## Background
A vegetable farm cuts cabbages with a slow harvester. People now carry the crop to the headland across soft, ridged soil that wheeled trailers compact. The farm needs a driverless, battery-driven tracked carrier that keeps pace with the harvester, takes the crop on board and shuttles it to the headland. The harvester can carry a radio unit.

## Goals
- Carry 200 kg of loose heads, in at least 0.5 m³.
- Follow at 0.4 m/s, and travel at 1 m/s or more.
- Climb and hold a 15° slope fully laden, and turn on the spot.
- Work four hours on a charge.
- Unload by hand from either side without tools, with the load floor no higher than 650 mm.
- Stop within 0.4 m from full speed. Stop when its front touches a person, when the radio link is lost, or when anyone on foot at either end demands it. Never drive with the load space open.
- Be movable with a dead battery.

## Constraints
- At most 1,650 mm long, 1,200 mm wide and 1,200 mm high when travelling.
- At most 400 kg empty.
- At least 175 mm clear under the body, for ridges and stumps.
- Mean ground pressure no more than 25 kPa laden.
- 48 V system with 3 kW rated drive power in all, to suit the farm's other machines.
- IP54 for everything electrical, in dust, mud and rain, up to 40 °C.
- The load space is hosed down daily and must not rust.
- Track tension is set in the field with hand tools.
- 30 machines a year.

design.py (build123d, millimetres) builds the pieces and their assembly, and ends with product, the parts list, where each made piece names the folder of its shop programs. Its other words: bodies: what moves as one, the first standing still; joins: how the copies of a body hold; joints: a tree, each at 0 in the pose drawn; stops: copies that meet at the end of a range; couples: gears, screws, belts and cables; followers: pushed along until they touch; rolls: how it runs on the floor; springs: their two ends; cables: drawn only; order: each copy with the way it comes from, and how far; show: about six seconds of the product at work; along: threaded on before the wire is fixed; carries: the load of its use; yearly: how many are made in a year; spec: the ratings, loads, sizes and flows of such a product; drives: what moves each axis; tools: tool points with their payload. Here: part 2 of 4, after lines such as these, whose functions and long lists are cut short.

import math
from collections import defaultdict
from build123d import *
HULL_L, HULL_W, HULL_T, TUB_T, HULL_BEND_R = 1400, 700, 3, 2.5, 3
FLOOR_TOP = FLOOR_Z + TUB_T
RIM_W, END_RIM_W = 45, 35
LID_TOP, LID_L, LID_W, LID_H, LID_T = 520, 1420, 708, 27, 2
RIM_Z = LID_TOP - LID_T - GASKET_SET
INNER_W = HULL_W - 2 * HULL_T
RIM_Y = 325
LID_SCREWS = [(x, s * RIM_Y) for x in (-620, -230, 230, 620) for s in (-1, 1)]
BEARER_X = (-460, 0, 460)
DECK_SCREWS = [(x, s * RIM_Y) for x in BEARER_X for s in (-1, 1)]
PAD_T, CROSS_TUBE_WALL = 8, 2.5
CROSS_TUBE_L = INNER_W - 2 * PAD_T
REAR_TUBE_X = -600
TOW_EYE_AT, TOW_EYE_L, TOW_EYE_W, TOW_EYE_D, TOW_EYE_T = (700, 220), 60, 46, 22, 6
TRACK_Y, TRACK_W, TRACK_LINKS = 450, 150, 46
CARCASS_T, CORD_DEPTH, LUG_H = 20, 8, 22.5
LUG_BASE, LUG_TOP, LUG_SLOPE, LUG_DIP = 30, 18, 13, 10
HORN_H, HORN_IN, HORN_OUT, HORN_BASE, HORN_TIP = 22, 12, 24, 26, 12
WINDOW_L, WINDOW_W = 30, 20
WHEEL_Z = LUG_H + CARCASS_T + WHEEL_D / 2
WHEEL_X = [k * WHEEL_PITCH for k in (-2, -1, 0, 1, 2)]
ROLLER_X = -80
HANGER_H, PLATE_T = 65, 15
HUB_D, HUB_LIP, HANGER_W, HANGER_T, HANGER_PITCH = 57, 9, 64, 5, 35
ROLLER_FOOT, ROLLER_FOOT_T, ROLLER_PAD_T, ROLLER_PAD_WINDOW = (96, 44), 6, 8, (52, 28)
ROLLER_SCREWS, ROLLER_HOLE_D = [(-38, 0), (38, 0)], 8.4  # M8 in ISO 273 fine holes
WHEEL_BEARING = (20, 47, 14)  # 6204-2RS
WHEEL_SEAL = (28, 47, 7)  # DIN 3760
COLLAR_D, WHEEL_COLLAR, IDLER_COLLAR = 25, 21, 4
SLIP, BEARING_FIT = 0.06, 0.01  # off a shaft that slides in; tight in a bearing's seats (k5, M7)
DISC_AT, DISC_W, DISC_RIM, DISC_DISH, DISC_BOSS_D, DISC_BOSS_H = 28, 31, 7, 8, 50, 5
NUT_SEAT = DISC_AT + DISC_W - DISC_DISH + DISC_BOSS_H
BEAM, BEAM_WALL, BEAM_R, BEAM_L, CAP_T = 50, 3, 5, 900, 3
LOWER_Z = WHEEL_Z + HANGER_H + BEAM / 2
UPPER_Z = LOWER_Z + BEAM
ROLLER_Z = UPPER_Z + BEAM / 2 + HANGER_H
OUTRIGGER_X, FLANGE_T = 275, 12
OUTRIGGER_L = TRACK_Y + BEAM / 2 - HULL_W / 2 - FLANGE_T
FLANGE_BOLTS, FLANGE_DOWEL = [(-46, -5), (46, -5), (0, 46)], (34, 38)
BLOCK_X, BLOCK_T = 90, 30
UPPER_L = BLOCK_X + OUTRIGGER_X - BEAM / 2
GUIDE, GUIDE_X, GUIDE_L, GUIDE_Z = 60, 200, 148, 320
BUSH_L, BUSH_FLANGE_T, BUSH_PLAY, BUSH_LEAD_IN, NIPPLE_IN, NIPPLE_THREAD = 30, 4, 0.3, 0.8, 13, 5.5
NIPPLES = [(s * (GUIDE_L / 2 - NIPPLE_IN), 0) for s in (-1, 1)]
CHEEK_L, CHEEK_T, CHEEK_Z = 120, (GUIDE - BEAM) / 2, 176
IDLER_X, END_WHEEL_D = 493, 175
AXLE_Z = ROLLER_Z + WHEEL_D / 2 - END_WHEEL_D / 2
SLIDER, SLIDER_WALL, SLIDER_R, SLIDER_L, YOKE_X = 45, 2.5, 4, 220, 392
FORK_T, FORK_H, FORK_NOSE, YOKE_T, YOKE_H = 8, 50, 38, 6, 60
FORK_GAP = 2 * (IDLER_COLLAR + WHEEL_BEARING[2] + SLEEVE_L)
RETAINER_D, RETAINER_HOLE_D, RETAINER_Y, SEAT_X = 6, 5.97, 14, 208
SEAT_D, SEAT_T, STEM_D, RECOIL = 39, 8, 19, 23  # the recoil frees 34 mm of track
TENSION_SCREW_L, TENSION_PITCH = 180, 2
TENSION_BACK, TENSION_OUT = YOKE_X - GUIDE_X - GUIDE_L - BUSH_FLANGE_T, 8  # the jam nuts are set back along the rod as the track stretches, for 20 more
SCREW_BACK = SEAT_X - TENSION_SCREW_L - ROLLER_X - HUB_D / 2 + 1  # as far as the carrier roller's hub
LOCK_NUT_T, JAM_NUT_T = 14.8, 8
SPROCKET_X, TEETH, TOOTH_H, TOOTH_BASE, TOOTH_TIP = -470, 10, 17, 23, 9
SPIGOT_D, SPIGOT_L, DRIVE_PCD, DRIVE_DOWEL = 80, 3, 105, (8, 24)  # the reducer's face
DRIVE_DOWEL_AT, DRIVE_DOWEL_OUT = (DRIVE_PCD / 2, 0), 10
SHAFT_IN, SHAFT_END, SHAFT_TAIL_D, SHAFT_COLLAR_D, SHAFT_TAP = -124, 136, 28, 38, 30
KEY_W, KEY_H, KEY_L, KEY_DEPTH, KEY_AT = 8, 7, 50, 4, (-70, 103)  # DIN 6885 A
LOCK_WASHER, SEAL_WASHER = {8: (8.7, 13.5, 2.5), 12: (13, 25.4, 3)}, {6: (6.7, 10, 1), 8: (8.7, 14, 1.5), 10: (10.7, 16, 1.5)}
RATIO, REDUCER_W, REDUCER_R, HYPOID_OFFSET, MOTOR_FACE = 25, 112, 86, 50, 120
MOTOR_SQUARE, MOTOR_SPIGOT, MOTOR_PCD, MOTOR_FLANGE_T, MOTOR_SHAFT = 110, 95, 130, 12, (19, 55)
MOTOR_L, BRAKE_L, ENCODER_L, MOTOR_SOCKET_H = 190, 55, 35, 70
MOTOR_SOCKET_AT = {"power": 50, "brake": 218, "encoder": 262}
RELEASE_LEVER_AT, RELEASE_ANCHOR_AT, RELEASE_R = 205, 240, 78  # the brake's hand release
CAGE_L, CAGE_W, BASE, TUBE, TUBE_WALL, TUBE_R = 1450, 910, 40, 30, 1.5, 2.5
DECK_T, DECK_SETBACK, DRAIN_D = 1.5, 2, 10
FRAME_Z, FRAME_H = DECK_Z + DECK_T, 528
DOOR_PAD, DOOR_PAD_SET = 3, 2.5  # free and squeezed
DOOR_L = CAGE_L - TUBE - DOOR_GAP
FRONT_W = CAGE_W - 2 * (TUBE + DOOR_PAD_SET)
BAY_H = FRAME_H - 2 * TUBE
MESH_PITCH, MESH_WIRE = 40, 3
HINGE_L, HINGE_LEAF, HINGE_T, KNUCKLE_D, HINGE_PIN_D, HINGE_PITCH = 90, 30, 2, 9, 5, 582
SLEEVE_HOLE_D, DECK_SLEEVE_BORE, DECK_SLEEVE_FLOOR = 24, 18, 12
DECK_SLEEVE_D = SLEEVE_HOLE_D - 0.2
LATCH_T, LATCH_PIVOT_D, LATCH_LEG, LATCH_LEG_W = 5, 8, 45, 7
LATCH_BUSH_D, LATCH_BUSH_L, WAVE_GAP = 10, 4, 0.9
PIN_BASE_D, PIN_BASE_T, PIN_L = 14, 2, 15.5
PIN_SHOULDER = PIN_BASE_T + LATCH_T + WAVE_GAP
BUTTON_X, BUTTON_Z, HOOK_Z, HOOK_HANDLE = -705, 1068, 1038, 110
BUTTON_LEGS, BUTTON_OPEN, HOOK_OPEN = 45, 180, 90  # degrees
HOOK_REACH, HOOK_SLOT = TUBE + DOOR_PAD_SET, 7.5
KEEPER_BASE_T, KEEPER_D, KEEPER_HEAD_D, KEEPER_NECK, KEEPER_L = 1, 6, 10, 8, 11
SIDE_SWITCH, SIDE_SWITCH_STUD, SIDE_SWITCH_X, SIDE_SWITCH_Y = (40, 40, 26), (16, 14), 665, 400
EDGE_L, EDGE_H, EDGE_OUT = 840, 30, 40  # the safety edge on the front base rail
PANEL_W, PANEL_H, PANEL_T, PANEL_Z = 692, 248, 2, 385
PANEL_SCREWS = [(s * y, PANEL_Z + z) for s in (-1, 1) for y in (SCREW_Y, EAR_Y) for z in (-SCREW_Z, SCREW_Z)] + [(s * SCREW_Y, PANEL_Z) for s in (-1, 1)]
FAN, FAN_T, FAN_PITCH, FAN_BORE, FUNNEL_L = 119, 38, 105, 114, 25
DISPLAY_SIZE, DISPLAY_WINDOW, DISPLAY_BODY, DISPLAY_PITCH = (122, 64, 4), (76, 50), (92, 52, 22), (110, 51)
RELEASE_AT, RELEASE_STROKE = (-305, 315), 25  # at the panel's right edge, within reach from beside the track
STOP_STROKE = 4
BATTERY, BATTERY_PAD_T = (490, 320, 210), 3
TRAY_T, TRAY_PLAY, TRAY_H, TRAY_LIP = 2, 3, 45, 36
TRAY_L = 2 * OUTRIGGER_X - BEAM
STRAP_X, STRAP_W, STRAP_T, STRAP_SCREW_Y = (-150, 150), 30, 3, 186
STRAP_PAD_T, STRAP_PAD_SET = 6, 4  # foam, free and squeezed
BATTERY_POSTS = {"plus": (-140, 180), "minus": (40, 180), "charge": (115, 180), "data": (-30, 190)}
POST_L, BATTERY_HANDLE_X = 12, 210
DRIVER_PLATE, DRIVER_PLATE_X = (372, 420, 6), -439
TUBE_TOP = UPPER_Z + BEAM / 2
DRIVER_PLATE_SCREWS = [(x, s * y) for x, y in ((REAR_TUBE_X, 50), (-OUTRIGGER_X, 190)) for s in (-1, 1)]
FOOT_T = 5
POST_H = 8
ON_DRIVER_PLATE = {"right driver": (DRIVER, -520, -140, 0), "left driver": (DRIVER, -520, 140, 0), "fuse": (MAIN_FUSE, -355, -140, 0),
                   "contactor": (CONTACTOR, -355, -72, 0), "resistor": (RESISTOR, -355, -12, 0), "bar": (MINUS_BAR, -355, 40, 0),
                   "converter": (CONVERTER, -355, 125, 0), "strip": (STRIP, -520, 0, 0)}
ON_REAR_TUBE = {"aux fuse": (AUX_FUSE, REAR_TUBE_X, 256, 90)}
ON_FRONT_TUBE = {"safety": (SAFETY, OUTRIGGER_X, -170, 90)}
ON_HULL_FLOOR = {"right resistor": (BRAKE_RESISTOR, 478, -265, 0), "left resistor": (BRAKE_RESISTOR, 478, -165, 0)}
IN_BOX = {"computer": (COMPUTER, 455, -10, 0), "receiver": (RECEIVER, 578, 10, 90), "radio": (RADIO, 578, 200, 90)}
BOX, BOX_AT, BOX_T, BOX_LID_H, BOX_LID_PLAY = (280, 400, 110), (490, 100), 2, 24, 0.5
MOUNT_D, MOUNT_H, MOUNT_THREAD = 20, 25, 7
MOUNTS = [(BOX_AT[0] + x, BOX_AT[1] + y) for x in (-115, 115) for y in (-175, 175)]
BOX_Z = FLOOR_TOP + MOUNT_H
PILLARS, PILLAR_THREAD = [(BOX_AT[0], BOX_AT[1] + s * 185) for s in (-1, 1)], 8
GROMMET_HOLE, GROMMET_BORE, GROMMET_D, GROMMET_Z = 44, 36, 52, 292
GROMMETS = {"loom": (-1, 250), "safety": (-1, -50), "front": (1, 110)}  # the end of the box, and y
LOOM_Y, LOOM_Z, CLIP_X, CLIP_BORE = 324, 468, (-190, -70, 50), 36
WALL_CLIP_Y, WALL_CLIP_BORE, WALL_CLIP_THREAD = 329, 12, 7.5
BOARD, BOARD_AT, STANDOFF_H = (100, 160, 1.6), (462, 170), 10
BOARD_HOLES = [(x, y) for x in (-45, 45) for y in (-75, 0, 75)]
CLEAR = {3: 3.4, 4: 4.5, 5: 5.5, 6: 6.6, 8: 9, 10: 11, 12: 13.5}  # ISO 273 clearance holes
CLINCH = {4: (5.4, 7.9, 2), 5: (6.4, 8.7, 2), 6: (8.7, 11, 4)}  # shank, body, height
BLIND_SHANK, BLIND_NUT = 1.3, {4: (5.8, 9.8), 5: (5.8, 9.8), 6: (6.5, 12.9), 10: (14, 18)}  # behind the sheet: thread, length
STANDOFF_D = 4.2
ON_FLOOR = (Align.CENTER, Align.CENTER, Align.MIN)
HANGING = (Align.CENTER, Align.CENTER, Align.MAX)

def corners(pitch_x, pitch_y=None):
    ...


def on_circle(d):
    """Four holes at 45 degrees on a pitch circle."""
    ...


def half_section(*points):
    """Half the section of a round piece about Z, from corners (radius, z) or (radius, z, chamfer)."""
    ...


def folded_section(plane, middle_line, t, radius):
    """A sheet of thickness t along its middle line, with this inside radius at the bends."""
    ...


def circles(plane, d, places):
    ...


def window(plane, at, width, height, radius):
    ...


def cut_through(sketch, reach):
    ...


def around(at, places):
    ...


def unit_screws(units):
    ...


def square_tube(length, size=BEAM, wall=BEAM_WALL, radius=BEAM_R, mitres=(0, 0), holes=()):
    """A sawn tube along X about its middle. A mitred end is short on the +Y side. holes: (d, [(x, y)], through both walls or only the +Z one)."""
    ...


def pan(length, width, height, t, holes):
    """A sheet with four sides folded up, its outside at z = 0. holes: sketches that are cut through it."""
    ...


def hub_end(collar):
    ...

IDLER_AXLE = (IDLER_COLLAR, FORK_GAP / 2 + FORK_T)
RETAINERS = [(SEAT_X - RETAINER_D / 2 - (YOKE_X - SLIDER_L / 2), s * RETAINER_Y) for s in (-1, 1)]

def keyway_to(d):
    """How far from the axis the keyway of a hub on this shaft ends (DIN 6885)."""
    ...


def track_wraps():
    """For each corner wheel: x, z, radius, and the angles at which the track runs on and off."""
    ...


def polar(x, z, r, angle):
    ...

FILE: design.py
def track_line(depth):
    """The closed line at this depth outside the track's inner face."""
    arcs = [[polar(x, z, r + depth, a) for a in (on, (on + off) / 2, off)] for x, z, r, on, off in track_wraps()]
    return Wire([edge for arc, after in zip(arcs, arcs[1:] + arcs[:1]) for edge in (Edge.make_three_point_arc(*arc), Edge.make_line(arc[2], after[0]))])


def track_links(shift):
    """A place on the inner face for each link, X along the track and Y outward. Link 0 meets the sprocket's rearmost tooth."""
    cord = track_line(CORD_DEPTH)
    start = cord.param_at_point((SPROCKET_X - END_WHEEL_D / 2 - CORD_DEPTH, AXLE_Z, 0))
    places = []
    for k in range(TRACK_LINKS):
        u = (start + (k + shift) / TRACK_LINKS) % 1
        along = cord.tangent_at(u)
        places.append(Pos(cord.position_at(u)) * Rot(0, 0, math.degrees(math.atan2(-along.Y, -along.X))) * Pos(0, -CORD_DEPTH))
    return places


def make_track():
    w, foot, tip = TRACK_W / 2, CARCASS_T - 3, CARCASS_T + LUG_H
    with BuildPart() as link:  # one lug and its two guide horns
        with BuildSketch():
            Polygon((-LUG_BASE / 2, foot), (LUG_BASE / 2, foot), (LUG_TOP / 2 + 1, tip - 2), (LUG_TOP / 2 - 2, tip),
                    (2 - LUG_TOP / 2, tip), (-LUG_TOP / 2 - 1, tip - 2), align=None)
        extrude(amount=w - 1, both=True)
        with BuildSketch(Plane.YZ):
            half = [(foot, w - 1), (CARCASS_T + 2, w - 1), (tip, w - LUG_SLOPE), (tip, WINDOW_W), (tip - LUG_DIP, WINDOW_W / 2 + 2)]
            Polygon(*half, *[(u, -v) for u, v in half[::-1]], align=None)
        extrude(amount=LUG_BASE, both=True, mode=Mode.INTERSECT)
        for z in (-HORN_OUT, HORN_IN):
            with BuildSketch(Plane.XY.offset(z)):
                Polygon((-HORN_TIP / 2, -HORN_H), (HORN_TIP / 2, -HORN_H), (HORN_BASE / 2, 2), (-HORN_BASE / 2, 2), align=None)
            extrude(amount=HORN_OUT - HORN_IN)
    with BuildPart() as track:
        extrude(Face(track_line(CARCASS_T), [track_line(0)]), amount=w, both=True)
        with Locations(*track_links(0)):
            Box(WINDOW_L, 2 * CARCASS_T + 4, WINDOW_W, mode=Mode.SUBTRACT)
        with Locations(*track_links(0.5)):
            add(link.solids())
    return track.part


# ---------------------------------------------------------------- cage

def base_tube(length, **how):
    return square_tube(length, BASE, TUBE_WALL, TUBE_R, **how)


def cage_tube(length, **how):
    return square_tube(length, TUBE, TUBE_WALL, TUBE_R, **how)


def make_base_side_rail():
    return base_tube(CAGE_L, mitres=(1, 1))


def make_base_end_rail():
    return base_tube(CAGE_W, mitres=(1, 1))


def make_bearer():
    return base_tube(CAGE_W - 2 * BASE, holes=[(SLEEVE_HOLE_D, [(-RIM_Y, 0), (RIM_Y, 0)], True)])


def make_deck_sleeve():
    """Welded through a bearer, so that the deck screw doesn't crush it."""
    with BuildPart() as sleeve:
        revolve(half_section((CLEAR[10] / 2, 0), (DECK_SLEEVE_D / 2, 0, 0.5), (DECK_SLEEVE_D / 2, BASE, 0.5), (DECK_SLEEVE_BORE / 2, BASE),
                             (DECK_SLEEVE_BORE / 2, DECK_SLEEVE_FLOOR), (CLEAR[10] / 2, DECK_SLEEVE_FLOOR)), Axis.Z)
    return sleeve.part


def make_deck():
    with BuildPart() as deck:
        with BuildSketch() as outline:
            Rectangle(CAGE_L - 2 * DECK_SETBACK, FRONT_W)
            with Locations((DECK_SETBACK - CAGE_L / 2, 0)):  # the rear frame stands on its full width
                Rectangle(TUBE - DECK_SETBACK, CAGE_W - 2 * DECK_SETBACK, align=(Align.MIN, Align.CENTER))
            fillet(outline.vertices(), 2)
        extrude(amount=DECK_T)
        cut_through(circles(Plane.XY, DECK_SLEEVE_BORE + 1, DECK_SCREWS), DECK_T)
        cut_through(circles(Plane.XY, DRAIN_D, [(x, math.copysign((LID_W + CAGE_W) / 4 - 15, y)) for x, y in LID_SCREWS]), DECK_T)  # drains
        cut_through(circles(Plane.XY, SIDE_SWITCH_STUD[0] + 0.4, [(SIDE_SWITCH_X, s * SIDE_SWITCH_Y) for s in (-1, 1)]), DECK_T)
    return deck.part


def make_side_rail():
    return cage_tube(DOOR_L, mitres=(1, 1))


def make_rear_rail():
    return cage_tube(CAGE_W, mitres=(1, 1))


def make_front_rail():
    return cage_tube(FRONT_W, mitres=(1, 1))


def make_stile():
    return cage_tube(FRAME_H, mitres=(1, 1))


def make_mullion():
    return cage_tube(BAY_H)


def bay_width(length, bays):
    return (length - (bays + 1) * TUBE) / bays


def make_mesh(width):
    """One bay of welded mesh; the upright wires lie behind the level ones."""
    lift = MESH_WIRE / 2 - 0.3
    with BuildPart() as mesh:
        with BuildSketch(Plane.YZ):
            with Locations((0, lift)), GridLocations(MESH_PITCH, 0, round(BAY_H / MESH_PITCH), 1):
                Circle(MESH_WIRE / 2)
        extrude(amount=width / 2, both=True)
        with BuildSketch(Plane.XZ):
            with Locations((0, -lift)), GridLocations(MESH_PITCH, 0, round(width / MESH_PITCH), 1):
                Circle(MESH_WIRE / 2)
        extrude(amount=BAY_H / 2, both=True)
    return mesh.part


def make_hinge_leaf(knuckles, way):
    """A leaf of a five-knuckle butt hinge about X. way: -1 the lower leaf, which holds the pin, 1 the upper."""
    step = HINGE_L / 5
    with BuildPart() as leaf:
        with BuildSketch(Plane.XY.offset(-KNUCKLE_D / 2)):
            with Locations((0, way * (HINGE_LEAF + KNUCKLE_D / 2 + 0.3) / 2)):
                Rectangle(HINGE_L, HINGE_LEAF - KNUCKLE_D / 2 - 0.3)
                with GridLocations(HINGE_L * 0.38, 0, 3, 1):
                    Circle(2.5, mode=Mode.SUBTRACT)
            with Locations((0, way * KNUCKLE_D / 3)), GridLocations(2 * step, 0, knuckles, 1):
                Rectangle(step - 0.2, KNUCKLE_D * 0.6)
        extrude(amount=HINGE_T)
        with GridLocations(2 * step, 0, knuckles, 1):
            Cylinder(KNUCKLE_D / 2, step - 0.2, rotation=(0, 90, 0))
        if way < 0:
            Cylinder(HINGE_PIN_D / 2, HINGE_L - 0.2, rotation=(0, 90, 0))
        else:
            Cylinder(HINGE_PIN_D / 2 + 0.05, HINGE_L, rotation=(0, 90, 0), mode=Mode.SUBTRACT)
    return leaf.part


def make_turn_button():
    """One leg is the handle, which plants and its weight press back on to a pin; the other lies over the drop side's stile. Half a turn forward frees the side."""
    with BuildPart() as button:
        with BuildSketch():
            Circle(LATCH_PIVOT_D + 1)
            for angle in (-90, BUTTON_LEGS - 90):
                with PolarLocations(LATCH_LEG / 2, 1, angle):
                    SlotCenterToCenter(LATCH_LEG, LATCH_LEG_W)
            Circle(LATCH_BUSH_D / 2 + 0.1, mode=Mode.SUBTRACT)
        extrude(amount=LATCH_T)
    return button.part


def make_hook():
    """Drops over the keeper on the drop side's front stile, and is lifted by the handle that hangs from its nose.
    The slot's outer flank is an arc about the pivot, so no load opens it."""
    flank, nose = HOOK_REACH + KEEPER_D / 2, HOOK_REACH + 3 + LATCH_PIVOT_D + 1
    with BuildPart() as hook:
        with BuildSketch():
            with Locations(((HOOK_REACH + 3) / 2, 0)):
                SlotCenterToCenter(HOOK_REACH + 3, 2 * LATCH_PIVOT_D + 2)
            with Locations((nose - LATCH_LEG_W / 2, -HOOK_HANDLE / 2)):
                SlotCenterToCenter(HOOK_HANDLE, LATCH_LEG_W, rotation=90)
            Circle(LATCH_BUSH_D / 2 + 0.1, mode=Mode.SUBTRACT)
            with BuildLine(mode=Mode.PRIVATE) as swing:
                CenterArc((0, 0), flank - HOOK_SLOT / 2, 0, -25)
            SlotArc(swing.line.edge(), HOOK_SLOT, mode=Mode.SUBTRACT)
            with Locations((flank - 2, -LATCH_PIVOT_D - 3)):  # the lead-in draws the side on to its pads
                Polygon((0, 7), (0, 0), (4, 0), align=None, mode=Mode.SUBTRACT)
        extrude(amount=LATCH_T)
    return hook.part


def make_latch_pin():
    """Welded to the tube. The nut seats on its shoulder, and a wave washer presses the latch."""
    base, pivot = PIN_BASE_D / 2, (LATCH_PIVOT_D - SLIP) / 2
    with BuildPart() as pin:
        revolve(half_section((0, 0), (base, 0), (base, PIN_BASE_T), (pivot, PIN_BASE_T), (pivot, PIN_SHOULDER), (2.3, PIN_SHOULDER),
                             (2.3, PIN_SHOULDER + 1.5), (3, PIN_SHOULDER + 1.5), (3, PIN_L, 0.7), (0, PIN_L)), Axis.Z)  # M6
    return pin.part


def make_keeper():
    base, neck, head = PIN_BASE_D / 2, KEEPER_D / 2, KEEPER_HEAD_D / 2
    with BuildPart() as pin:
        revolve(half_section((0, 0), (base, 0), (base, KEEPER_BASE_T), (neck, KEEPER_BASE_T), (neck, KEEPER_NECK), (head, KEEPER_NECK),
                             (head, KEEPER_L, 1), (0, KEEPER_L)), Axis.Z)
    return pin.part


# ---------------------------------------------------------------- carriers of the electrics

def make_battery_tray():
    """Its sides span between the two cross tubes and carry the battery."""
    y, top = BATTERY[1] / 2 + TRAY_PLAY + TRAY_T / 2, TRAY_H - TRAY_T / 2
    half = [(y, TRAY_T / 2), (y, top), (y + TRAY_LIP, top)]
    with BuildPart() as tray:
        extrude(folded_section(Plane.YZ, [(-u, z) for u, z in half[::-1]] + half, TRAY_T, TRAY_T), amount=TRAY_L / 2, both=True)
        cut_through(window(Plane.XY, (0, 0), BATTERY[0] - 130, BATTERY[1] - 110, 20), TRAY_T)
        cut_through(circles(Plane.XY.offset(top), CLINCH[6][0], [(x, s * STRAP_SCREW_Y) for x in STRAP_X for s in (-1, 1)]), TRAY_T)
    return tray.part


def make_battery_pad():
    with BuildPart() as pad:
        with BuildSketch():
            RectangleRounded(BATTERY[0] - 10, BATTERY[1], 10)
            RectangleRounded(BATTERY[0] - 110, BATTERY[1] - 90, 20, mode=Mode.SUBTRACT)
        extrude(amount=BATTERY_PAD_T)
    return pad.part


def make_battery_strap():
    y, top = BATTERY[1] / 2 + TRAY_PLAY + STRAP_T / 2, TRAY_T + BATTERY_PAD_T + BATTERY[2] + STRAP_PAD_SET - TRAY_H + STRAP_T / 2
    half = [(y, top), (y, STRAP_T / 2), (y + TRAY_LIP, STRAP_T / 2)]
    with BuildPart() as strap:
        extrude(folded_section(Plane.YZ, [(-u, z) for u, z in half[::-1]] + half, STRAP_T, STRAP_T), amount=STRAP_W / 2, both=True)
        cut_through(circles(Plane.XY, CLEAR[6], [(0, s * STRAP_SCREW_Y) for s in (-1, 1)]), STRAP_T)
    return strap.part


def make_strap_pad():
    with BuildPart() as pad:
        with BuildSketch():
            RectangleRounded(STRAP_W, BATTERY[1] - 20, 3)
        extrude(amount=STRAP_PAD_T)
    return pad.part


def make_driver_plate():
    length, width, t = DRIVER_PLATE
    with BuildPart() as plate:
        with BuildSketch():
            RectangleRounded(length, width, 8)
        extrude(amount=t)
        cut_through(circles(Plane.XY, CLEAR[6], around((-DRIVER_PLATE_X, 0), DRIVER_PLATE_SCREWS)), t)
        cut_through(circles(Plane.XY, 4, around((-DRIVER_PLATE_X, 0), unit_screws(ON_DRIVER_PLATE))), t)  # M4
    return plate.part


def in_box(places):
    return around((-BOX_AT[0], -BOX_AT[1]), places)


def make_control_box():
    length, width, height = BOX
    holes = [circles(Plane.XY, CLEAR[6], in_box(MOUNTS)), circles(Plane.XY, CLINCH[4][0], in_box(unit_screws(IN_BOX) + PILLARS)),
             circles(Plane.XY, STANDOFF_D, in_box(around(BOARD_AT, BOARD_HOLES))),
             *[circles(Plane.YZ.offset(way * length / 2), GROMMET_HOLE, [(y - BOX_AT[1], GROMMET_Z - BOX_Z)]) for way, y in GROMMETS.values()]]
    return pan(length, width, height, BOX_T, holes)


def make_box_lid():
    """Screwed from above on to two pillars, once the leads are plugged in."""
    length, width = (size + 2 * (BOX_T + BOX_LID_PLAY) for size in BOX[:2])
    return pan(length, width, BOX_LID_H + 2 * BOX_T, BOX_T, [circles(Plane.XY, CLEAR[4], in_box(PILLARS))])


def make_control_board():
    with BuildPart() as board:
        with BuildSketch():
            RectangleRounded(*BOARD[:2], 3)
            with Locations(*BOARD_HOLES):
                Circle(1.6, mode=Mode.SUBTRACT)
        extrude(amount=BOARD[2])
    return board.part


# ---------------------------------------------------------------- bought drive units

def make_reducer_case():
    """Hypoid reducer, size 075: Z is the output axis, X points to the motor. Both faces have a spigot, a dowel hole and four M10."""
    input_axis = Plane(origin=(0, HYPOID_OFFSET, 0), x_dir=(0, 1, 0), z_dir=(1, 0, 0))
    with BuildPart() as case:
        with BuildSketch():
            with Locations((0, 7)):
                RectangleRounded(2 * REDUCER_R, 2 * REDUCER_R + 14, 28)
        extrude(amount=REDUCER_W / 2, both=True)
        spigot, end = (SPIGOT_D - SLIP) / 2, REDUCER_W / 2 + SPIGOT_L
        revolve(half_section((0, -end), (spigot, -end, 0.5), (spigot, end, 0.5), (0, end)), Axis.Z)
        extrude(circles(input_axis, 88, [(0, 0)]), amount=MOTOR_FACE)
        extrude(window(input_axis.offset(MOTOR_FACE), (0, 0), MOTOR_SQUARE, MOTOR_SQUARE, 8), amount=-MOTOR_FLANGE_T)
        Cylinder(76, 68, mode=Mode.SUBTRACT)
        Cylinder(22.55, 2 * end, mode=Mode.SUBTRACT)
        for d, start, length in ((42, 15, 50), (32.1, 60, 60), (40.2, MOTOR_FACE - 30.1, 10.2), (MOTOR_SPIGOT, MOTOR_FACE - 6, 6)):
            extrude(circles(input_axis.offset(start), d, [(0, 0)]), amount=length, mode=Mode.SUBTRACT)
        extrude(circles(input_axis.offset(MOTOR_FACE), 8, on_circle(MOTOR_PCD)), amount=-MOTOR_FLANGE_T, mode=Mode.SUBTRACT)
        for way in (-1, 1):
            face = Plane.XY.offset(way * REDUCER_W / 2)
            extrude(circles(face, 10, on_circle(DRIVE_PCD)), amount=-way * 20, mode=Mode.SUBTRACT)
            extrude(circles(face, DRIVE_DOWEL[0] + SLIP, [DRIVE_DOWEL_AT]), amount=-way * (DRIVE_DOWEL_OUT + 2), mode=Mode.SUBTRACT)
    return case.part


def make_reducer_output():
    """The hollow shaft with its crown wheel."""
    bore, end = SHAFT_TAIL_D / 2, REDUCER_W / 2 + 2
    with BuildPart() as output:
        revolve(half_section((bore, -end, 1), (22.5, -end), (22.5, -33.9), (27, -33.9), (27, -25.9), (22.5, -25.9), (22.5, 20), (72, 20), (72, 33.9), (22.5, 33.9),
                             (22.5, end), (bore, end, 1)), Axis.Z)
        with BuildSketch():
            Rectangle(keyway_to(SHAFT_TAIL_D), KEY_W, align=(Align.MIN, Align.CENTER))
        extrude(amount=REDUCER_W, both=True, mode=Mode.SUBTRACT)
    return output.part


def make_reducer_input():
    """The pinion with its keyed socket for the motor shaft, along Z from the motor's face."""
    d, length = MOTOR_SHAFT
    with BuildPart() as pinion:
        revolve(half_section((d / 2, 8), (16, 8), (16, 20), (20, 20), (20, 30), (16, 30), (16, 55.1), (19, 55.1), (19, 85), (14, 100), (0, 100), (0, length + 2), (d / 2, length + 2)), Axis.Z)
        with BuildSketch():
            Rectangle(d / 2 + 2.8, 6, align=(Align.MIN, Align.CENTER))
        extrude(amount=length, mode=Mode.SUBTRACT)
    return pinion.part


def motor_socket(at, d):
    extrude(circles(Plane.XZ.offset(-40), d, [(0, -at)]), amount=40 - MOTOR_SOCKET_H)


def make_motor_stator():
    """110 mm frame; the shaft points along +Z from the flange face."""
    with BuildPart() as stator:
        with BuildSketch():
            RectangleRounded(MOTOR_SQUARE, MOTOR_SQUARE, 8)
        extrude(amount=-MOTOR_L)
        with BuildSketch(Plane.XY.offset(-MOTOR_FLANGE_T)):
            with Locations(*corners(MOTOR_SQUARE)):
                RectangleRounded(40, 40, 10)
        extrude(amount=-MOTOR_L, mode=Mode.SUBTRACT)
        Cylinder((MOTOR_SPIGOT - SLIP) / 2, 5, align=ON_FLOOR)
        motor_socket(MOTOR_SOCKET_AT["power"], 28)
        cut_through(circles(Plane.XY, CLEAR[8], on_circle(MOTOR_PCD)), MOTOR_FLANGE_T)
        cut_through(circles(Plane.XY, 25.1, [(0, 0)]), MOTOR_L)
        extrude(circles(Plane.XY.offset(-24), 61, [(0, 0)]), amount=48 - MOTOR_L, mode=Mode.SUBTRACT)
    return stator.part


def make_motor_rotor():
    """Shaft with its key, magnet core, brake disc and code disc."""
    d, length = MOTOR_SHAFT
    with BuildPart() as rotor:
        revolve(half_section((0, length), (d / 2, length, 1), (d / 2, 5), (12.5, 5), (12.5, -24.1), (30, -24.1), (30, 24.1 - MOTOR_L), (12.5, 24.1 - MOTOR_L),
                             (12.5, -MOTOR_L - 12), (40, -MOTOR_L - 12), (40, -MOTOR_L - 18), (5, -MOTOR_L - 18), (5, -MOTOR_L - BRAKE_L - 14),
                             (22, -MOTOR_L - BRAKE_L - 14), (22, -MOTOR_L - BRAKE_L - 16), (0, -MOTOR_L - BRAKE_L - 16)), Axis.Z)
        with BuildSketch(Plane.YZ):
            with Locations((0, length - 23)):
                SlotOverall(40, 6, rotation=90)
        extrude(amount=d / 2 + 2.5)
    return rotor.part


def make_motor_brake():
    with BuildPart() as brake:
        revolve(half_section((13, -MOTOR_L), (49, -MOTOR_L), (49, -MOTOR_L - BRAKE_L, 3), (6, -MOTOR_L - BRAKE_L), (6, -MOTOR_L - 18.2), (42, -MOTOR_L - 18.2),
                             (42, -MOTOR_L - 11.8), (13, -MOTOR_L - 11.8)), Axis.Z)
        motor_socket(MOTOR_SOCKET_AT["brake"], 16)
        for along in (RELEASE_LEVER_AT, RELEASE_ANCHOR_AT):  # the release lever and its cable's anchor are drawn with the body
            extrude(window(Plane.XY.offset(-along), (0, -RELEASE_R / 2 - 26), 16, RELEASE_R - 38, 4), amount=4)
        extrude(circles(Plane.XY.offset(-RELEASE_ANCHOR_AT), 6, [(0, -RELEASE_R)]), amount=4, mode=Mode.SUBTRACT)
    return brake.part


def make_motor_encoder():
    start = -MOTOR_L - BRAKE_L
    with BuildPart() as encoder:
        revolve(half_section((6, start), (44, start), (44, start - ENCODER_L, 4), (0, start - ENCODER_L), (0, start - 22), (30, start - 22), (30, start - 10), (6, start - 10)), Axis.Z)
        motor_socket(MOTOR_SOCKET_AT["encoder"], 20)
    return encoder.part


# ---------------------------------------------------------------- bought electrics

def make_battery():
    with BuildPart() as battery:
        Box(*BATTERY, align=ON_FLOOR)
        fillet(battery.edges().filter_by(Axis.Z), 10)
        extrude(circles(Plane.YZ.offset(-BATTERY[0] / 2), 18, list(BATTERY_POSTS.values())), amount=-POST_L)
        for x in (-BATTERY_HANDLE_X, BATTERY_HANDLE_X):
            extrude(folded_section(Plane.YZ.offset(x), [(-60, BATTERY[2]), (-60, BATTERY[2] + 26), (60, BATTERY[2] + 26), (60, BATTERY[2])], 4, 8), amount=10, both=True)
    return battery.part


def make_unit(size, screws, posts, fins=0):
    """A bought unit that is screwed down by its feet, with its terminals and keyed sockets on top."""
    length, width, height = size
    with BuildPart() as unit:
        extrude(window(Plane.XY, (0, 0), length, width, 4), amount=FOOT_T)
        extrude(window(Plane.XY, (0, 0), length - 26, width - 2, 3), amount=height)
        if fins:
            with BuildSketch(Plane.YZ):
                with Locations((0, height / 2)), GridLocations(width, 8, 2, fins):
                    Rectangle(20, 5)
            extrude(amount=length, both=True, mode=Mode.SUBTRACT)
        extrude(circles(Plane.XY.offset(height), 11, list(posts.values())), amount=POST_H)
        cut_through(circles(Plane.XY, CLEAR[4], screws), FOOT_T)
    return unit.part


def make_fan():
    with BuildPart() as fan:  # its rotor is drawn with the frame
        with BuildSketch():
            RectangleRounded(FAN, FAN, 6)
            Circle(FAN_BORE / 2, mode=Mode.SUBTRACT)
            Circle(22)
        extrude(amount=FAN_T)
        with Locations((0, 0, FAN_T / 2)), PolarLocations(37, 7):
            Box(36, 26, 1.5, rotation=(40, 0, 0))
        with Locations((0, 0, FAN_T - 3)), PolarLocations(40, 4, 45):
            Box(40, 5, 3, align=ON_FLOOR)
        cut_through(circles(Plane.XY, CLEAR[4], corners(FAN_PITCH)), FAN_T)
    return fan.part


# Fittings that go through a round hole, Z outward from the wall's outer face: thread, length behind the face, and the steps (d, height) in front
STOP_BODY = (22, 42, [(27, 3)])
PUSH_BUTTON = (16, 32, [(19, 2), (13, 2.5)])
LAMP = (16, 28, [(19, 1.5), (13, 2)])
CHARGE_SOCKET = (22, 30, [(29, 3), (24, 10)])
DATA_SOCKET = (16, 26, [(21, 3), (17, 8)])
SONAR = (22, 26, [(28, 3)])
ANTENNA = (16, 18, [(46, 14)])
RELEASE_BODY = (22, 60, [(27, 3)])
NUT_T, ISOLATOR_L, ISOLATOR_STUD_Y = 4, 58, 11


def fitting(thread, behind, steps):
    Cylinder(thread / 2, behind, align=HANGING)
    z = 0
    for d, height in steps:
        with Locations((0, 0, z)):
            Cylinder(d / 2, height, align=ON_FLOOR)
        z += height


def make_fitting(thread, behind, steps):
    with BuildPart() as part:  # one body, without its sealing ring and a button's stroke
        fitting(thread, behind, steps)
        chamfer(part.edges().sort_by(Axis.Z)[-1], 0.8)
    return part.part


def make_stop_body():
    with BuildPart() as body:
        fitting(*STOP_BODY)
        with Locations((0, 0, -10)):
            Cylinder(7.05, 20, align=ON_FLOOR, mode=Mode.SUBTRACT)
    return body.part


def make_stop_mushroom():
    with BuildPart() as mushroom:
        revolve(half_section((0, STOP_STROKE - 10), (7, STOP_STROKE - 10), (7, 10), (16, 12), (16, 22), (0, 24)), Axis.Z)
        fillet(mushroom.edges().filter_by(GeomType.CIRCLE).sort_by(Axis.Z)[-1], 5)
    return mushroom.part


def make_release_body():
    with BuildPart() as body:
        fitting(*RELEASE_BODY)
        with Locations((0, 0, -RELEASE_STROKE - 15)):
            Cylinder(5.05, RELEASE_STROKE + 20, align=ON_FLOOR, mode=Mode.SUBTRACT)
    return body.part


def make_release_handle():
    """Held out, it opens both brakes by their cables and keeps the drives off. Let go, it springs back."""
    with BuildPart() as handle:  # its return spring is left out
        extrude(circles(Plane.XY.offset(-RELEASE_STROKE - 15), 10, [(0, 0)]), amount=RELEASE_STROKE + 40)
        extrude(window(Plane.XY.offset(25), (0, 0), 70, 16, 6), amount=14)
    return handle.part


def make_side_switch():
    """Stands on the deck, and senses the bottom rail of a shut drop side."""
    with BuildPart() as switch:
        extrude(window(Plane.XY, (0, 0), *SIDE_SWITCH[:2], 4), amount=SIDE_SWITCH[2])
        fitting(*SIDE_SWITCH_STUD, [])
    return switch.part


def make_safety_edge():
    with BuildPart() as edge:
        with BuildSketch(Plane.YZ):
            Rectangle(EDGE_H, EDGE_OUT - EDGE_H / 2, align=(Align.CENTER, Align.MIN))
            with Locations((0, EDGE_OUT - EDGE_H / 2)):
                Circle(EDGE_H / 2)
        extrude(amount=EDGE_L / 2, both=True)
    return edge.part


def make_isolator():
    """Goes in from behind; its bezel nut holds it."""
    with BuildPart() as isolator:  # its key turns 90 degrees; it is drawn with the body
        revolve(half_section((0, 12), (11, 12, 1), (11, -PANEL_T), (21, -PANEL_T), (21, 10 - ISOLATOR_L, 2), (0, 10 - ISOLATOR_L)), Axis.Z)
        extrude(window(Plane.XY.offset(12), (0, 0), 5, 18, 2), amount=6)
        extrude(circles(Plane.XY.offset(10 - ISOLATOR_L), 10, [(-ISOLATOR_STUD_Y, 0), (ISOLATOR_STUD_Y, 0)]), amount=-10)
    return isolator.part


def make_bezel_nut():
    with BuildPart() as nut:
        revolve(half_section((11, 0), (17, 0), (17, 10, 2), (11, 10)), Axis.Z)
    return nut.part


def make_display():
    with BuildPart() as display:
        extrude(window(Plane.XY, (0, 0), *DISPLAY_SIZE[:2], 4), amount=DISPLAY_SIZE[2])
        extrude(window(Plane.XY, (0, 0), *DISPLAY_BODY[:2], 2), amount=-DISPLAY_BODY[2])
        extrude(window(Plane.XY.offset(DISPLAY_SIZE[2]), (0, 0), *DISPLAY_WINDOW, 2), amount=-1, mode=Mode.SUBTRACT)
        cut_through(circles(Plane.XY, CLEAR[4], corners(*DISPLAY_PITCH)), DISPLAY_SIZE[2])
    return display.part


def make_display_glass():
    with BuildPart() as glass:
        extrude(window(Plane.XY.offset(DISPLAY_SIZE[2]), (0, 0), *DISPLAY_WINDOW, 2), amount=-1)
    return glass.part


def make_grommet():
    bore, neck, lip = GROMMET_BORE / 2, GROMMET_HOLE / 2, GROMMET_D / 2
    with BuildPart() as grommet:
        revolve(half_section((bore, -BOX_T - 3), (neck + 1.5, -BOX_T - 3, 1.4), (neck + 1.5, -BOX_T), (neck, -BOX_T), (neck, 0), (lip, 0), (lip, 3, 1), (bore, 3)), Axis.Z)
    return grommet.part


def make_loom_clip():
    reach = INNER_W / 2 - LOOM_Y
    with BuildPart() as clip:  # it opens, and is drawn shut
        with BuildSketch():
            Circle(CLIP_BORE / 2 + 2)
            with Locations((reach, 0)):
                Rectangle(reach - CLIP_BORE / 2 + 1, 36, align=(Align.MAX, Align.CENTER))
            Circle(CLIP_BORE / 2, mode=Mode.SUBTRACT)
        extrude(amount=10, both=True)
    return clip.part


def make_wall_clip():
    reach = INNER_W / 2 - WALL_CLIP_Y
    with BuildPart() as clip:  # it opens, and is drawn shut
        with BuildSketch(Plane.YZ):
            Rectangle(WALL_CLIP_BORE + 2, reach, align=(Align.CENTER, Align.MIN))
            with Locations((0, reach)):
                Circle(WALL_CLIP_BORE / 2 + 2)
                Circle(WALL_CLIP_BORE / 2, mode=Mode.SUBTRACT)
        extrude(amount=7, both=True)
        Cylinder(3, WALL_CLIP_THREAD, align=ON_FLOOR, mode=Mode.SUBTRACT)
    return clip.part


def make_rubber_mount():
    with BuildPart() as mount:
        Cylinder(MOUNT_D / 2, MOUNT_H, align=ON_FLOOR)
        for z in (0, MOUNT_H):
            cut_through(circles(Plane.XY.offset(z), 6, [(0, 0)]), MOUNT_THREAD)
    return mount.part


# ---------------------------------------------------------------- standard parts

def hex_sketch(across_flats, z=0):
    with BuildSketch(Plane.XY.offset(z)) as outline:
        RegularPolygon(across_flats / 2, 6, major_radius=False)
    return outline.sketch


def make_cap_screw(d, length):
    head, key = {4: (7, 3), 6: (10, 5), 8: (13, 6), 10: (16, 8)}[d]  # ISO 4762
    with BuildPart() as screw:
        revolve(half_section((0, -length), (d / 2, -length, 0.5), (d / 2, 0), (head / 2, 0), (head / 2, d, d / 10), (0, d)), Axis.Z)
        extrude(hex_sketch(key, d), amount=-0.55 * d, mode=Mode.SUBTRACT)
    return screw.part


def make_button_screw(d, length):
    head, key = {3: (5.7, 2), 4: (7.6, 2.5), 5: (9.5, 3), 6: (10.5, 4)}[d]  # ISO 7380
    high = 0.55 * d
    with BuildPart() as screw:
        revolve(half_section((0, -length), (d / 2, -length, d / 10), (d / 2, 0), (head / 2, 0), (head / 2, 0.15 * high), (0.45 * head, 0.4 * high), (0.2 * head, high), (0, high)), Axis.Z)
        extrude(hex_sketch(key, high), amount=-0.6 * high, mode=Mode.SUBTRACT)
    return screw.part


def make_hex_bolt(length):
    with BuildPart() as bolt:  # ISO 4017 M12
        extrude(hex_sketch(18), amount=7.5)
        revolve(half_section((0, -length), (6, -length, 0.6), (6, 0), (0, 0)), Axis.Z)
    return bolt.part


def make_tension_screw():
    with BuildPart() as screw:  # M16 threaded rod
        revolve(half_section((0, -TENSION_SCREW_L), (8, -TENSION_SCREW_L, 0.6), (8, 0, 0.6), (0, 0)), Axis.Z)
    return screw.part


def make_nut(d, across_flats, height, flange=0):
    with BuildPart() as nut:
        extrude(hex_sketch(across_flats), amount=height)
        if flange:
            revolve(half_section((0, 0), (flange / 2, 0), (flange / 2, 2.4), (across_flats / 2, 5), (0, 5)), Axis.Z)
        cut_through(circles(Plane.XY, d, [(0, 0)]), height)
    return nut.part


def make_dome_nut():
    with BuildPart() as nut:  # DIN 1587 M6
        extrude(hex_sketch(10), amount=4.8)
        Cylinder(4.75, 12, align=ON_FLOOR)
        fillet(nut.edges().sort_by(Axis.Z)[-1], 4.5)
        Cylinder(3, 7.2, align=ON_FLOOR, mode=Mode.SUBTRACT)
    return nut.part

def make_clinch_nut(d):
    shank, body, height = CLINCH[d]
    with BuildPart() as nut:
        revolve(half_section((d / 2, -0.9), (shank / 2, -0.9), (shank / 2, 0), (body / 2, 0), (body / 2, height), (d / 2, height)), Axis.Z)
    return nut.part


def make_blind_nut(d):
    """A self-clinching nut that is shut at its far end, so that no water follows the screw."""
    (shank, body, _), (thread, length) = CLINCH[d], BLIND_NUT[d]
    with BuildPart() as nut:  # the press drives the sheet into an undercut of the shank, which is drawn plain
        revolve(half_section((d / 2, -BLIND_SHANK), (shank / 2, -BLIND_SHANK), (shank / 2, 0), (body / 2, 0), (body / 2, length, 1), (0, length), (0, thread + 1.5),
                             (d / 2, thread)), Axis.Z)
    return nut.part


def make_blind_weld_nut():
    thread, length = BLIND_NUT[10]
    with BuildPart() as nut:
        extrude(hex_sketch(17), amount=8)
        Cylinder(7.5, length, align=ON_FLOOR)
        Cylinder(5, thread, align=ON_FLOOR, mode=Mode.SUBTRACT)
    return nut.part


def make_pillar():
    with BuildPart() as pillar:  # M4, male below and female above
        extrude(hex_sketch(7), amount=BOX[2])
        Cylinder(2, PILLAR_THREAD, align=HANGING)
        extrude(circles(Plane.XY.offset(BOX[2]), 4, [(0, 0)]), amount=-PILLAR_THREAD, mode=Mode.SUBTRACT)
    return pillar.part


def make_grease_nipple():
    with BuildPart() as nipple:  # DIN 71412 C, M6
        Cylinder(3, NIPPLE_THREAD, align=HANGING)
        extrude(window(Plane.XY, (0, 0), 9, 9, 1), amount=11)
        extrude(circles(Plane.YZ, 6.5, [(0, 6.5)]), amount=13)
    return nipple.part


def make_deck_plug():
    r = DECK_SLEEVE_BORE / 2
    with BuildPart() as plug:
        revolve(half_section((0, 1), (r + 3, 1, 0.5), (r + 3, 0), (r + 0.3, 0), (r + 0.3, -9, 1), (r - 3, -9), (r - 3, -2), (0, -2)), Axis.Z)
    return plug.part


def make_dowel(d, length):
    with BuildPart() as pin:  # ISO 2338, ISO 8734
        revolve(half_section((0, 0), (d / 2, 0, 0.5), (d / 2, length, 0.5), (0, length)), Axis.Z)
    return pin.part


def make_key():
    with BuildPart() as key:
        with BuildSketch():
            SlotOverall(KEY_L, KEY_W)
        extrude(amount=KEY_H)
    return key.part


def make_circlip(bore, groove, width, t):
    with BuildPart() as clip:  # DIN 472
        with BuildSketch():
            Circle(groove / 2)
            Circle(groove / 2 - 0.09 * bore, mode=Mode.SUBTRACT)
            with Locations((bore / 2 - 2.8, 0)), GridLocations(0, 17, 1, 2):
                with Locations((-1.6, 0)):
                    Circle(3.2)
                    Circle(1.25, mode=Mode.SUBTRACT)
            Rectangle(bore, 11, align=(Align.MIN, Align.CENTER), mode=Mode.SUBTRACT)
        extrude(amount=t)
    return clip.part


def make_o_ring(bore, cord):
    with BuildPart() as seal:
        Torus((bore + cord) / 2, cord / 2)
    return seal.part


def make_seal(shaft, bore, width):
    """A radial shaft seal with a dust lip, its open side at z = 0."""
    r, big = shaft / 2, bore / 2
    with BuildPart() as seal:
        revolve(half_section((big, 0, 0.5), (big, width), (r, width), (r, width - 1), (r + 1.2, width - 2), (r, 2.5), (r, 1), (r + 2.5, 1),
                             (r + 2.5, width - 2), (big - 2, width - 2), (big - 2, 0)), Axis.Z)
    return seal.part


def make_door_pad():
    with BuildPart() as pad:
        Cone(4.2, 5, DOOR_PAD, align=HANGING)
    return pad.part


# ---------------------------------------------------------------- where each copy goes, what holds it, and in which order it is put in

PLACES, BODIES = defaultdict(list), defaultdict(list, chassis=[])
JOINS, ORDER, JOINTS, STOPS, COUPLES, FOLLOWERS, SPRINGS, DRIVES, ROLLING = [], [], [], [], [], [], [], [], []
X, Y, Z = Vector(1, 0, 0), Vector(0, 1, 0), Vector(0, 0, 1)
SIDES = {"right": -1, "left": 1}  # the left side repeats the right


def at(x, y, z, z_dir=Z, x_dir=None):
    return Location(Plane(origin=(x, y, z), z_dir=z_dir, x_dir=x_dir or (Y * z_dir.X if abs(z_dir.X) > 0.9 else X)))


def upright(x, y, z, t):
    """For a plate of thickness t that stands lengthwise, with its middle plane at y."""
    return at(x, y + t / 2, z, -Y)


def lying(middle, along, inward):
    """For a tube; a mitre's short side faces inward."""
    return at(*middle, along.cross(inward), along)


def copy(piece, place, body="chassis"):
    PLACES[piece].append(place)
    BODIES[body].append(name := f"{piece}-{len(PLACES[piece])}")
    return name


def join(first, how, *others):
    JOINS.extend([first, other, how] for other in others)


def put(copies, way=None, travel=0):
    return {"put": [copies] if isinstance(copies, str) else list(copies), **({"from": way, "travel": travel} if way else {})}


def put_along(copies, *moves):
    return put(copies) | {"path": list(moves)}


def group(name, *steps):
    ORDER.append({"group": name, "steps": list(steps)})
    return "@" + name


def hinge(name, on, place, axis, **more):
    JOINTS.append({"name": name, "type": "hinge", "on": on, "moves": name, "at": place, "axis": axis, **more})


def sealed(piece, place, on, screws):
    """The steps that stick a gasket on these copies, and set a spacer in it for each screw. screws: {size: places in the gasket}."""
    sheet = copy(piece, place)
    join(sheet, "glue", *on)
    out = Plane(place).z_dir
    spacers = [copy(f"Spacer M{d}", place * Pos(u, v)) for d, places in screws.items() for u, v in places]
    return [put(sheet, out, 10), *[put(spacers, out, 10)] * bool(spacers)]


def blind_nuts(d, sheet, places, way):
    """The step that presses blind nuts into a sheet's back."""
    nuts = [copy(f"Blind nut M{d}", at(*p, way)) for p in places]
    join(sheet, "press", *nuts)
    return put(nuts, way, 15)


def hull():
    tub = copy("Hull tub", at(0, 0, 0))
    panel_nuts = [blind_nuts(5, tub, [(way * (HULL_L / 2 - TUB_T), *p) for p in PANEL_SCREWS], -way * X) for way in (-1, 1)]
    tubes = [copy("Cross tube", at(x, 0, UPPER_Z, Z, Y)) for x in (-OUTRIGGER_X, OUTRIGGER_X)] + [copy("Rear cross tube", at(REAR_TUBE_X, 0, UPPER_Z, Z, Y))]
    rims = [copy("End rim", at(way * (HULL_L - END_RIM_W) / 2, 0, RIM_Z - HULL_T)) for way in (-1, 1)]
    join(tub, "weld", *rims)
    walls = {}
    for side, s in SIDES.items():
        wall = copy(f"{side.title()} hull side", at(0, s * HULL_W / 2, 0))
        frame_pad, drive_pad = (copy(piece, upright(x, s * (INNER_W - PAD_T) / 2, z, PAD_T)) for piece, x, z in (("Frame pad", OUTRIGGER_X, UPPER_Z), ("Drive pad", SPROCKET_X, AXLE_Z)))
        nuts = [copy("Blind weld nut M10", at(x, s * RIM_Y, RIM_Z - HULL_T, -Z)) for x in BEARER_X]
        eye = copy("Tow eye", upright(TOW_EYE_AT[0], s * (HULL_W + TOW_EYE_T) / 2, TOW_EYE_AT[1], TOW_EYE_T))
        join(wall, "weld", tub, drive_pad, frame_pad, eye, *nuts, *rims)  # MIG, every outside seam without a break
        join(drive_pad, "weld", tubes[0], tubes[2])
        join(frame_pad, "weld", tubes[1])
        walls[side] = group(f"{side} wall", put(wall), put([drive_pad, frame_pad], -s * Y, 60), put(eye, s * Y, 20), put(nuts, -Z, 20),
                            blind_nuts(6, wall, [(x, y, RIM_Z - HULL_T) for x, y in LID_SCREWS if y * s > 0], -Z))
    feet = []
    for d, places in ((6, DRIVER_PLATE_SCREWS), (4, unit_screws(ON_REAR_TUBE))):
        for x, y in places:
            feet.append(copy(f"Weld nut M{d}", at(x, y, TUBE_TOP)))
            join(tubes[0 if x == -OUTRIGGER_X else 2], "weld", feet[-1])
    for base, units, z in ((tubes[1], ON_FRONT_TUBE, TUBE_TOP), (tub, ON_HULL_FLOOR, FLOOR_TOP)):
        bosses = [copy("Weld boss M4", at(x, y, z)) for x, y in unit_screws(units)]
        join(base, "weld", *bosses)
        feet += bosses
    tray = copy("Battery tray", at(0, 0, FLOOR_TOP))
    clinch = [copy("Clinch nut M6", at(x, s * STRAP_SCREW_Y, FLOOR_TOP + TRAY_H - TRAY_T, -Z)) for x in STRAP_X for s in (-1, 1)]
    join(tray, "weld", tub, tubes[0], tubes[1])
    join(tray, "press", *clinch)
    tray = group("tray", put(tray), put(clinch, -Z, 20))
    return group("hull", put(tub), *panel_nuts, put(walls["right"], -Y, 80), put_along(tubes, Y * 60, Z * 320), put(walls["left"], Y, 80), put(feet, Z, 20), put(tray, Z, 320),
                 put(rims, Z, 20))


def axle_in_hub(hub, piece, middle, s, collar, housed, axle_body):
    """The steps that fit a hub with its circlips, bearings, axle, seals and sleeves. Both bearings and the axle go in from the outer end."""
    x, y, z = middle
    end, clip_at = hub_end(collar), collar + WHEEL_BEARING[2]

    def both_ends(name, along, body):
        return {way: copy(name, at(x, y + way * along, z, way * Y), body) for way in (-s, s)}

    shaft = copy(piece, at(x, y, z, s * Y), axle_body)
    outer, inner = both_ends("Wheel bearing outer ring", collar, housed), both_ends("Wheel bearing inner ring", collar, axle_body)
    clips, seals, sleeves = both_ends("Wheel circlip", clip_at, housed), both_ends("Wheel seal", end - WHEEL_SEAL[2], housed), both_ends("Seal sleeve", clip_at, axle_body)
    join(hub, "press", *outer.values(), *seals.values())
    join(hub, "snap", *clips.values())
    join(shaft, "press", *inner.values())
    return [put(clips[-s], -s * Y, 20), put([outer[-s], inner[-s]], s * Y, 2 * end), put(shaft, s * Y, 2 * end + 50), put([outer[s], inner[s]], s * Y, 70), put(clips[s], s * Y, 55),
            *[put(parts[way], way * Y, 55) for parts in (seals, sleeves) for way in (-s, s)]]


def roller(body, x, z, s, beam, track, sprocket, side):
    """A road wheel or the carrier roller, built and changed as a unit. Gives its hub, its pad on the beam, and the steps that screw it on."""
    y, away = s * TRACK_Y, -Z if z < LOWER_Z else Z

    def off_beam(by):
        return at(x, y, z + away.Z * (by - HANGER_H), away)

    pad, foot, hub = copy("Roller pad", off_beam(0)), copy("Roller foot", off_beam(ROLLER_PAD_T)), copy("Wheel hub", at(x, y, z, s * Y))
    hangers = [copy("Hanger", upright(x, y + way * HANGER_PITCH / 2, z, HANGER_T) * Rot(0, 0, 90 + 90 * away.Z)) for way in (-1, 1)]
    join(pad, "weld", beam)
    for hanger in hangers:
        join(hanger, "weld", foot, hub)
    discs, nuts = ({way: copy(piece, at(x, y + way * along, z, way * Y), body) for way in (-1, 1)} for piece, along in (("Wheel disc", DISC_AT), ("Axle nut", NUT_SEAT)))
    unit = group(body, put(foot), put(hangers, away, 20), put(hub, away, 40), *axle_in_hub(hub, "Wheel axle", (x, y, z), s, WHEEL_COLLAR, "chassis", body),
                 *[put(parts[way], way * Y, 55) for parts in (discs, nuts) for way in (-1, 1)])
    hinge(body, "chassis", (x, y, z), Y)
    COUPLES.append({"follows": body, "drive": f"{side} sprocket", "between": [discs[s], sprocket], "belt": track})
    seats = [off_beam(ROLLER_PAD_T + ROLLER_FOOT_T) * Pos(*p) for p in ROLLER_SCREWS]
    return hub, pad, [put(unit, away, 30), put([copy("Lock washer M8", seat) for seat in seats], away, 20),
                      put([copy("Cap screw M8x16", seat * Pos(0, 0, LOCK_WASHER[8][2])) for seat in seats], away, 20)]


def tensioner(side, s, bush, roller_hub, track, sprocket):
    y, fork, seat_body, idler = s * TRACK_Y, f"{side} fork", f"{side} recoil", f"{side} idler"
    slider = copy("Slider", at(YOKE_X - SLIDER_L / 2, y, GUIDE_Z), fork)
    yoke = copy("Yoke", at(YOKE_X, y, AXLE_Z + (YOKE_H - FORK_H) / 2, X), fork)
    arms = [copy("Fork arm", upright(IDLER_X, y + way * (FORK_GAP + FORK_T) / 2, AXLE_Z, FORK_T), fork) for way in (-1, 1)]
    spring = copy("Recoil spring", at(SEAT_X + SEAT_T, y, GUIDE_Z, X), fork)
    seat = copy("Spring seat", at(SEAT_X, y, GUIDE_Z, X), seat_body)
    pins = [copy("Retainer pin", at(SEAT_X - RETAINER_D / 2, y + v, GUIDE_Z - SLIDER / 2), fork) for _, v in RETAINERS]
    join(yoke, "weld", slider, *arms)
    join(slider, "press", *pins)

    hub = copy("Idler hub", at(IDLER_X, y, AXLE_Z, s * Y), idler)
    disc = copy("Idler disc", upright(IDLER_X, y, AXLE_Z, PLATE_T), idler)
    join(hub, "weld", disc)
    nuts = {way: copy("Axle nut", at(IDLER_X, y + way * IDLER_AXLE[1], AXLE_Z, way * Y), fork) for way in (-1, 1)}
    wheel = group(idler, put(hub), put(disc, s * Y, 40), *axle_in_hub(hub, "Idler axle", (IDLER_X, y, AXLE_Z), s, IDLER_COLLAR, idler, fork))
    unit = group(fork, put(yoke), put(slider, -X, 20), *[put(arm, way * Y, 20) for arm, way in zip(arms, (-1, 1))], put(spring, -X, SLIDER_L + 5),
                 put(seat, -X, SLIDER_L + 5), put(pins, Z, SLIDER + 5), put(wheel, X, 140), *[put(nuts[way], way * Y, 25) for way in (-1, 1)])

    screw_body = f"{side} tension screw"
    screw = copy("Tension screw", at(SEAT_X - TENSION_SCREW_L, y, GUIDE_Z, -X), screw_body)
    lock_nut = copy("Lock nut", at(BLOCK_X, y, GUIDE_Z, -X))
    head = [copy("Jam nut", at(BLOCK_X - LOCK_NUT_T - TENSION_OUT - k * JAM_NUT_T, y, GUIDE_Z, -X), screw_body) for k in (0, 1)]  # the spanner turns these
    turns = 360 / TENSION_PITCH
    JOINTS.append({"name": screw_body, "type": "screw", "on": "chassis", "moves": screw_body, "at": (BLOCK_X, y, GUIDE_Z), "axis": X, "pitch": TENSION_PITCH,
                   "range": [-SCREW_BACK * turns, TENSION_OUT * turns], "holds_by": [lock_nut, screw]})
    JOINTS.append({"name": fork, "type": "slide", "on": "chassis", "moves": fork, "at": (GUIDE_X, y, GUIDE_Z), "axis": X, "range": [-TENSION_BACK, TENSION_OUT]})
    JOINTS.append({"name": seat_body, "type": "slide", "on": fork, "moves": seat_body, "at": (SEAT_X, y, GUIDE_Z), "axis": X, "range": [0, RECOIL]})
    STOPS.extend([{"joint": fork, "at": -TENSION_BACK, "between": [yoke, bush]}, {"joint": seat_body, "at": 0, "between": [seat, pins[0]]},
                  {"joint": seat_body, "at": RECOIL, "between": [seat, yoke]}, {"joint": screw_body, "at": -SCREW_BACK * turns, "between": [screw, roller_hub]},
                  {"joint": screw_body, "at": TENSION_OUT * turns, "between": [head[0], lock_nut]}])
    FOLLOWERS.append({"joint": fork, "between": [seat, screw], "toward": -1})  # the track pulls the fork back on to the screw
    SPRINGS.append({"copy": spring, "from": [seat_body, (SEAT_X + SEAT_T, y, GUIDE_Z)], "to": [fork, (YOKE_X, y, GUIDE_Z)]})
    hinge(idler, fork, (IDLER_X, y, AXLE_Z), Y)
    COUPLES.append({"follows": idler, "drive": f"{side} sprocket", "between": [disc, sprocket], "belt": track})
    return [put(screw, X, 340), *[put(nut, -X, travel) for nut, travel in zip((lock_nut, *head), (70, 50, 42))], put(unit, X, SLIDER_L + 40)]


def track_unit(side, s, track, sprocket):
    """The welded track frame with its wheels and tensioner, and the bolts that draw it to the hull."""
    y = s * TRACK_Y
    lower = copy("Lower beam", lying((0, y, LOWER_Z), X, Z))
    caps = [copy("Mitre cap", at((BEAM - BEAM_L) / 2, y, LOWER_Z, (Z - X).normalized(), (Z + X).normalized())), copy("Beam cap", at(BEAM_L / 2, y, LOWER_Z, X))]
    upper = copy("Upper beam", at(BLOCK_X - UPPER_L / 2, y, UPPER_Z))
    block = copy("Screw block", at(BLOCK_X + BLOCK_T / 2, y, LOWER_Z + BEAM / 2))
    stubs = [copy("Outrigger", at(x, y + s * (BEAM - OUTRIGGER_L) / 2, UPPER_Z, Z, Y)) for x in (-OUTRIGGER_X, OUTRIGGER_X)]
    stub_cap = copy("Beam cap", at(-OUTRIGGER_X, y + s * BEAM / 2, UPPER_Z, s * Y))
    flanges = [copy("Frame flange", upright(x, s * (HULL_W + FLANGE_T) / 2, UPPER_Z, FLANGE_T)) for x in (-OUTRIGGER_X, OUTRIGGER_X)]
    guide = copy("Guide tube", at(GUIDE_X + GUIDE_L / 2, y, GUIDE_Z))
    outer, inner = (copy(f"{name} cheek", upright(GUIDE_X + CHEEK_L / 2, y + way * (BEAM + CHEEK_T) / 2, UPPER_Z, CHEEK_T)) for name, way in (("Outer", s), ("Inner", -s)))
    dowels = [copy("Frame dowel", at(x + FLANGE_DOWEL[0], s * (HULL_W / 2 + FLANGE_T), UPPER_Z + FLANGE_DOWEL[1], -s * Y)) for x in (-OUTRIGGER_X, OUTRIGGER_X)]
    join(lower, "weld", *caps, upper, block, *stubs, outer, inner)  # MIG
    join(upper, "weld", stubs[0], block)
    join(stubs[0], "weld", stub_cap, flanges[0])
    join(stubs[1], "weld", inner, flanges[1])
    join(guide, "weld", outer, inner)
    for flange, dowel in zip(flanges, dowels):
        join(flange, "press", dowel)
    bushes = {way: copy("Guide bush", at(GUIDE_X + (1 + way) * GUIDE_L / 2, y, GUIDE_Z, -way * X)) for way in (-1, 1)}
    nipples = [copy("Grease nipple", at(GUIDE_X + GUIDE_L / 2 + u, y, GUIDE_Z + GUIDE / 2, Z, s * Y)) for u, _ in NIPPLES]
    places = [*[(f"wheel {k + 1}", x, WHEEL_Z, lower) for k, x in enumerate(WHEEL_X)], ("roller", ROLLER_X, ROLLER_Z, upper)]
    hubs, pads, roller_steps = zip(*[roller(f"{side} {name}", x, z, s, beam, track, sprocket, side) for name, x, z, beam in places])

    frame = group(f"{side} frame", put(lower), put(caps[0], -X, 20), put(caps[1], X, 20), put(stubs, Z, 20), put(stub_cap, s * Y, 20), put(upper, Z, 60),
                  put(block, Z, 60), put(inner, -s * Y, 80), put(flanges, -s * Y, 20), put(outer, s * Y, 20), put(guide, Z, 60), put(pads[:-1], -Z, 20), put(pads[-1], Z, 20))
    unit = group(f"{side} track unit", put(frame), put(dowels, -s * Y, 25), *[put(bushes[way], way * X, 35) for way in (-1, 1)], put(nipples, Z, 15),
                 *[step for steps in roller_steps for step in steps], *tensioner(side, s, bushes[1], hubs[-1], track, sprocket))
    inside = s * CROSS_TUBE_L / 2  # the flanges are bedded in sealant, which is not drawn
    holes = [p for x in (-OUTRIGGER_X, OUTRIGGER_X) for p in around((x, UPPER_Z), FLANGE_BOLTS)]
    washers = [copy("Lock washer", at(x, inside, z, -s * Y)) for x, z in holes]
    bolts = [copy("Hex bolt M12x25", at(x, inside - s * LOCK_WASHER[12][2], z, -s * Y)) for x, z in holes]
    return [put(unit, s * Y, 60), put_along(washers, -s * Y * 80, Z * 320), put_along(bolts, -s * Y * 80, Z * 320)]
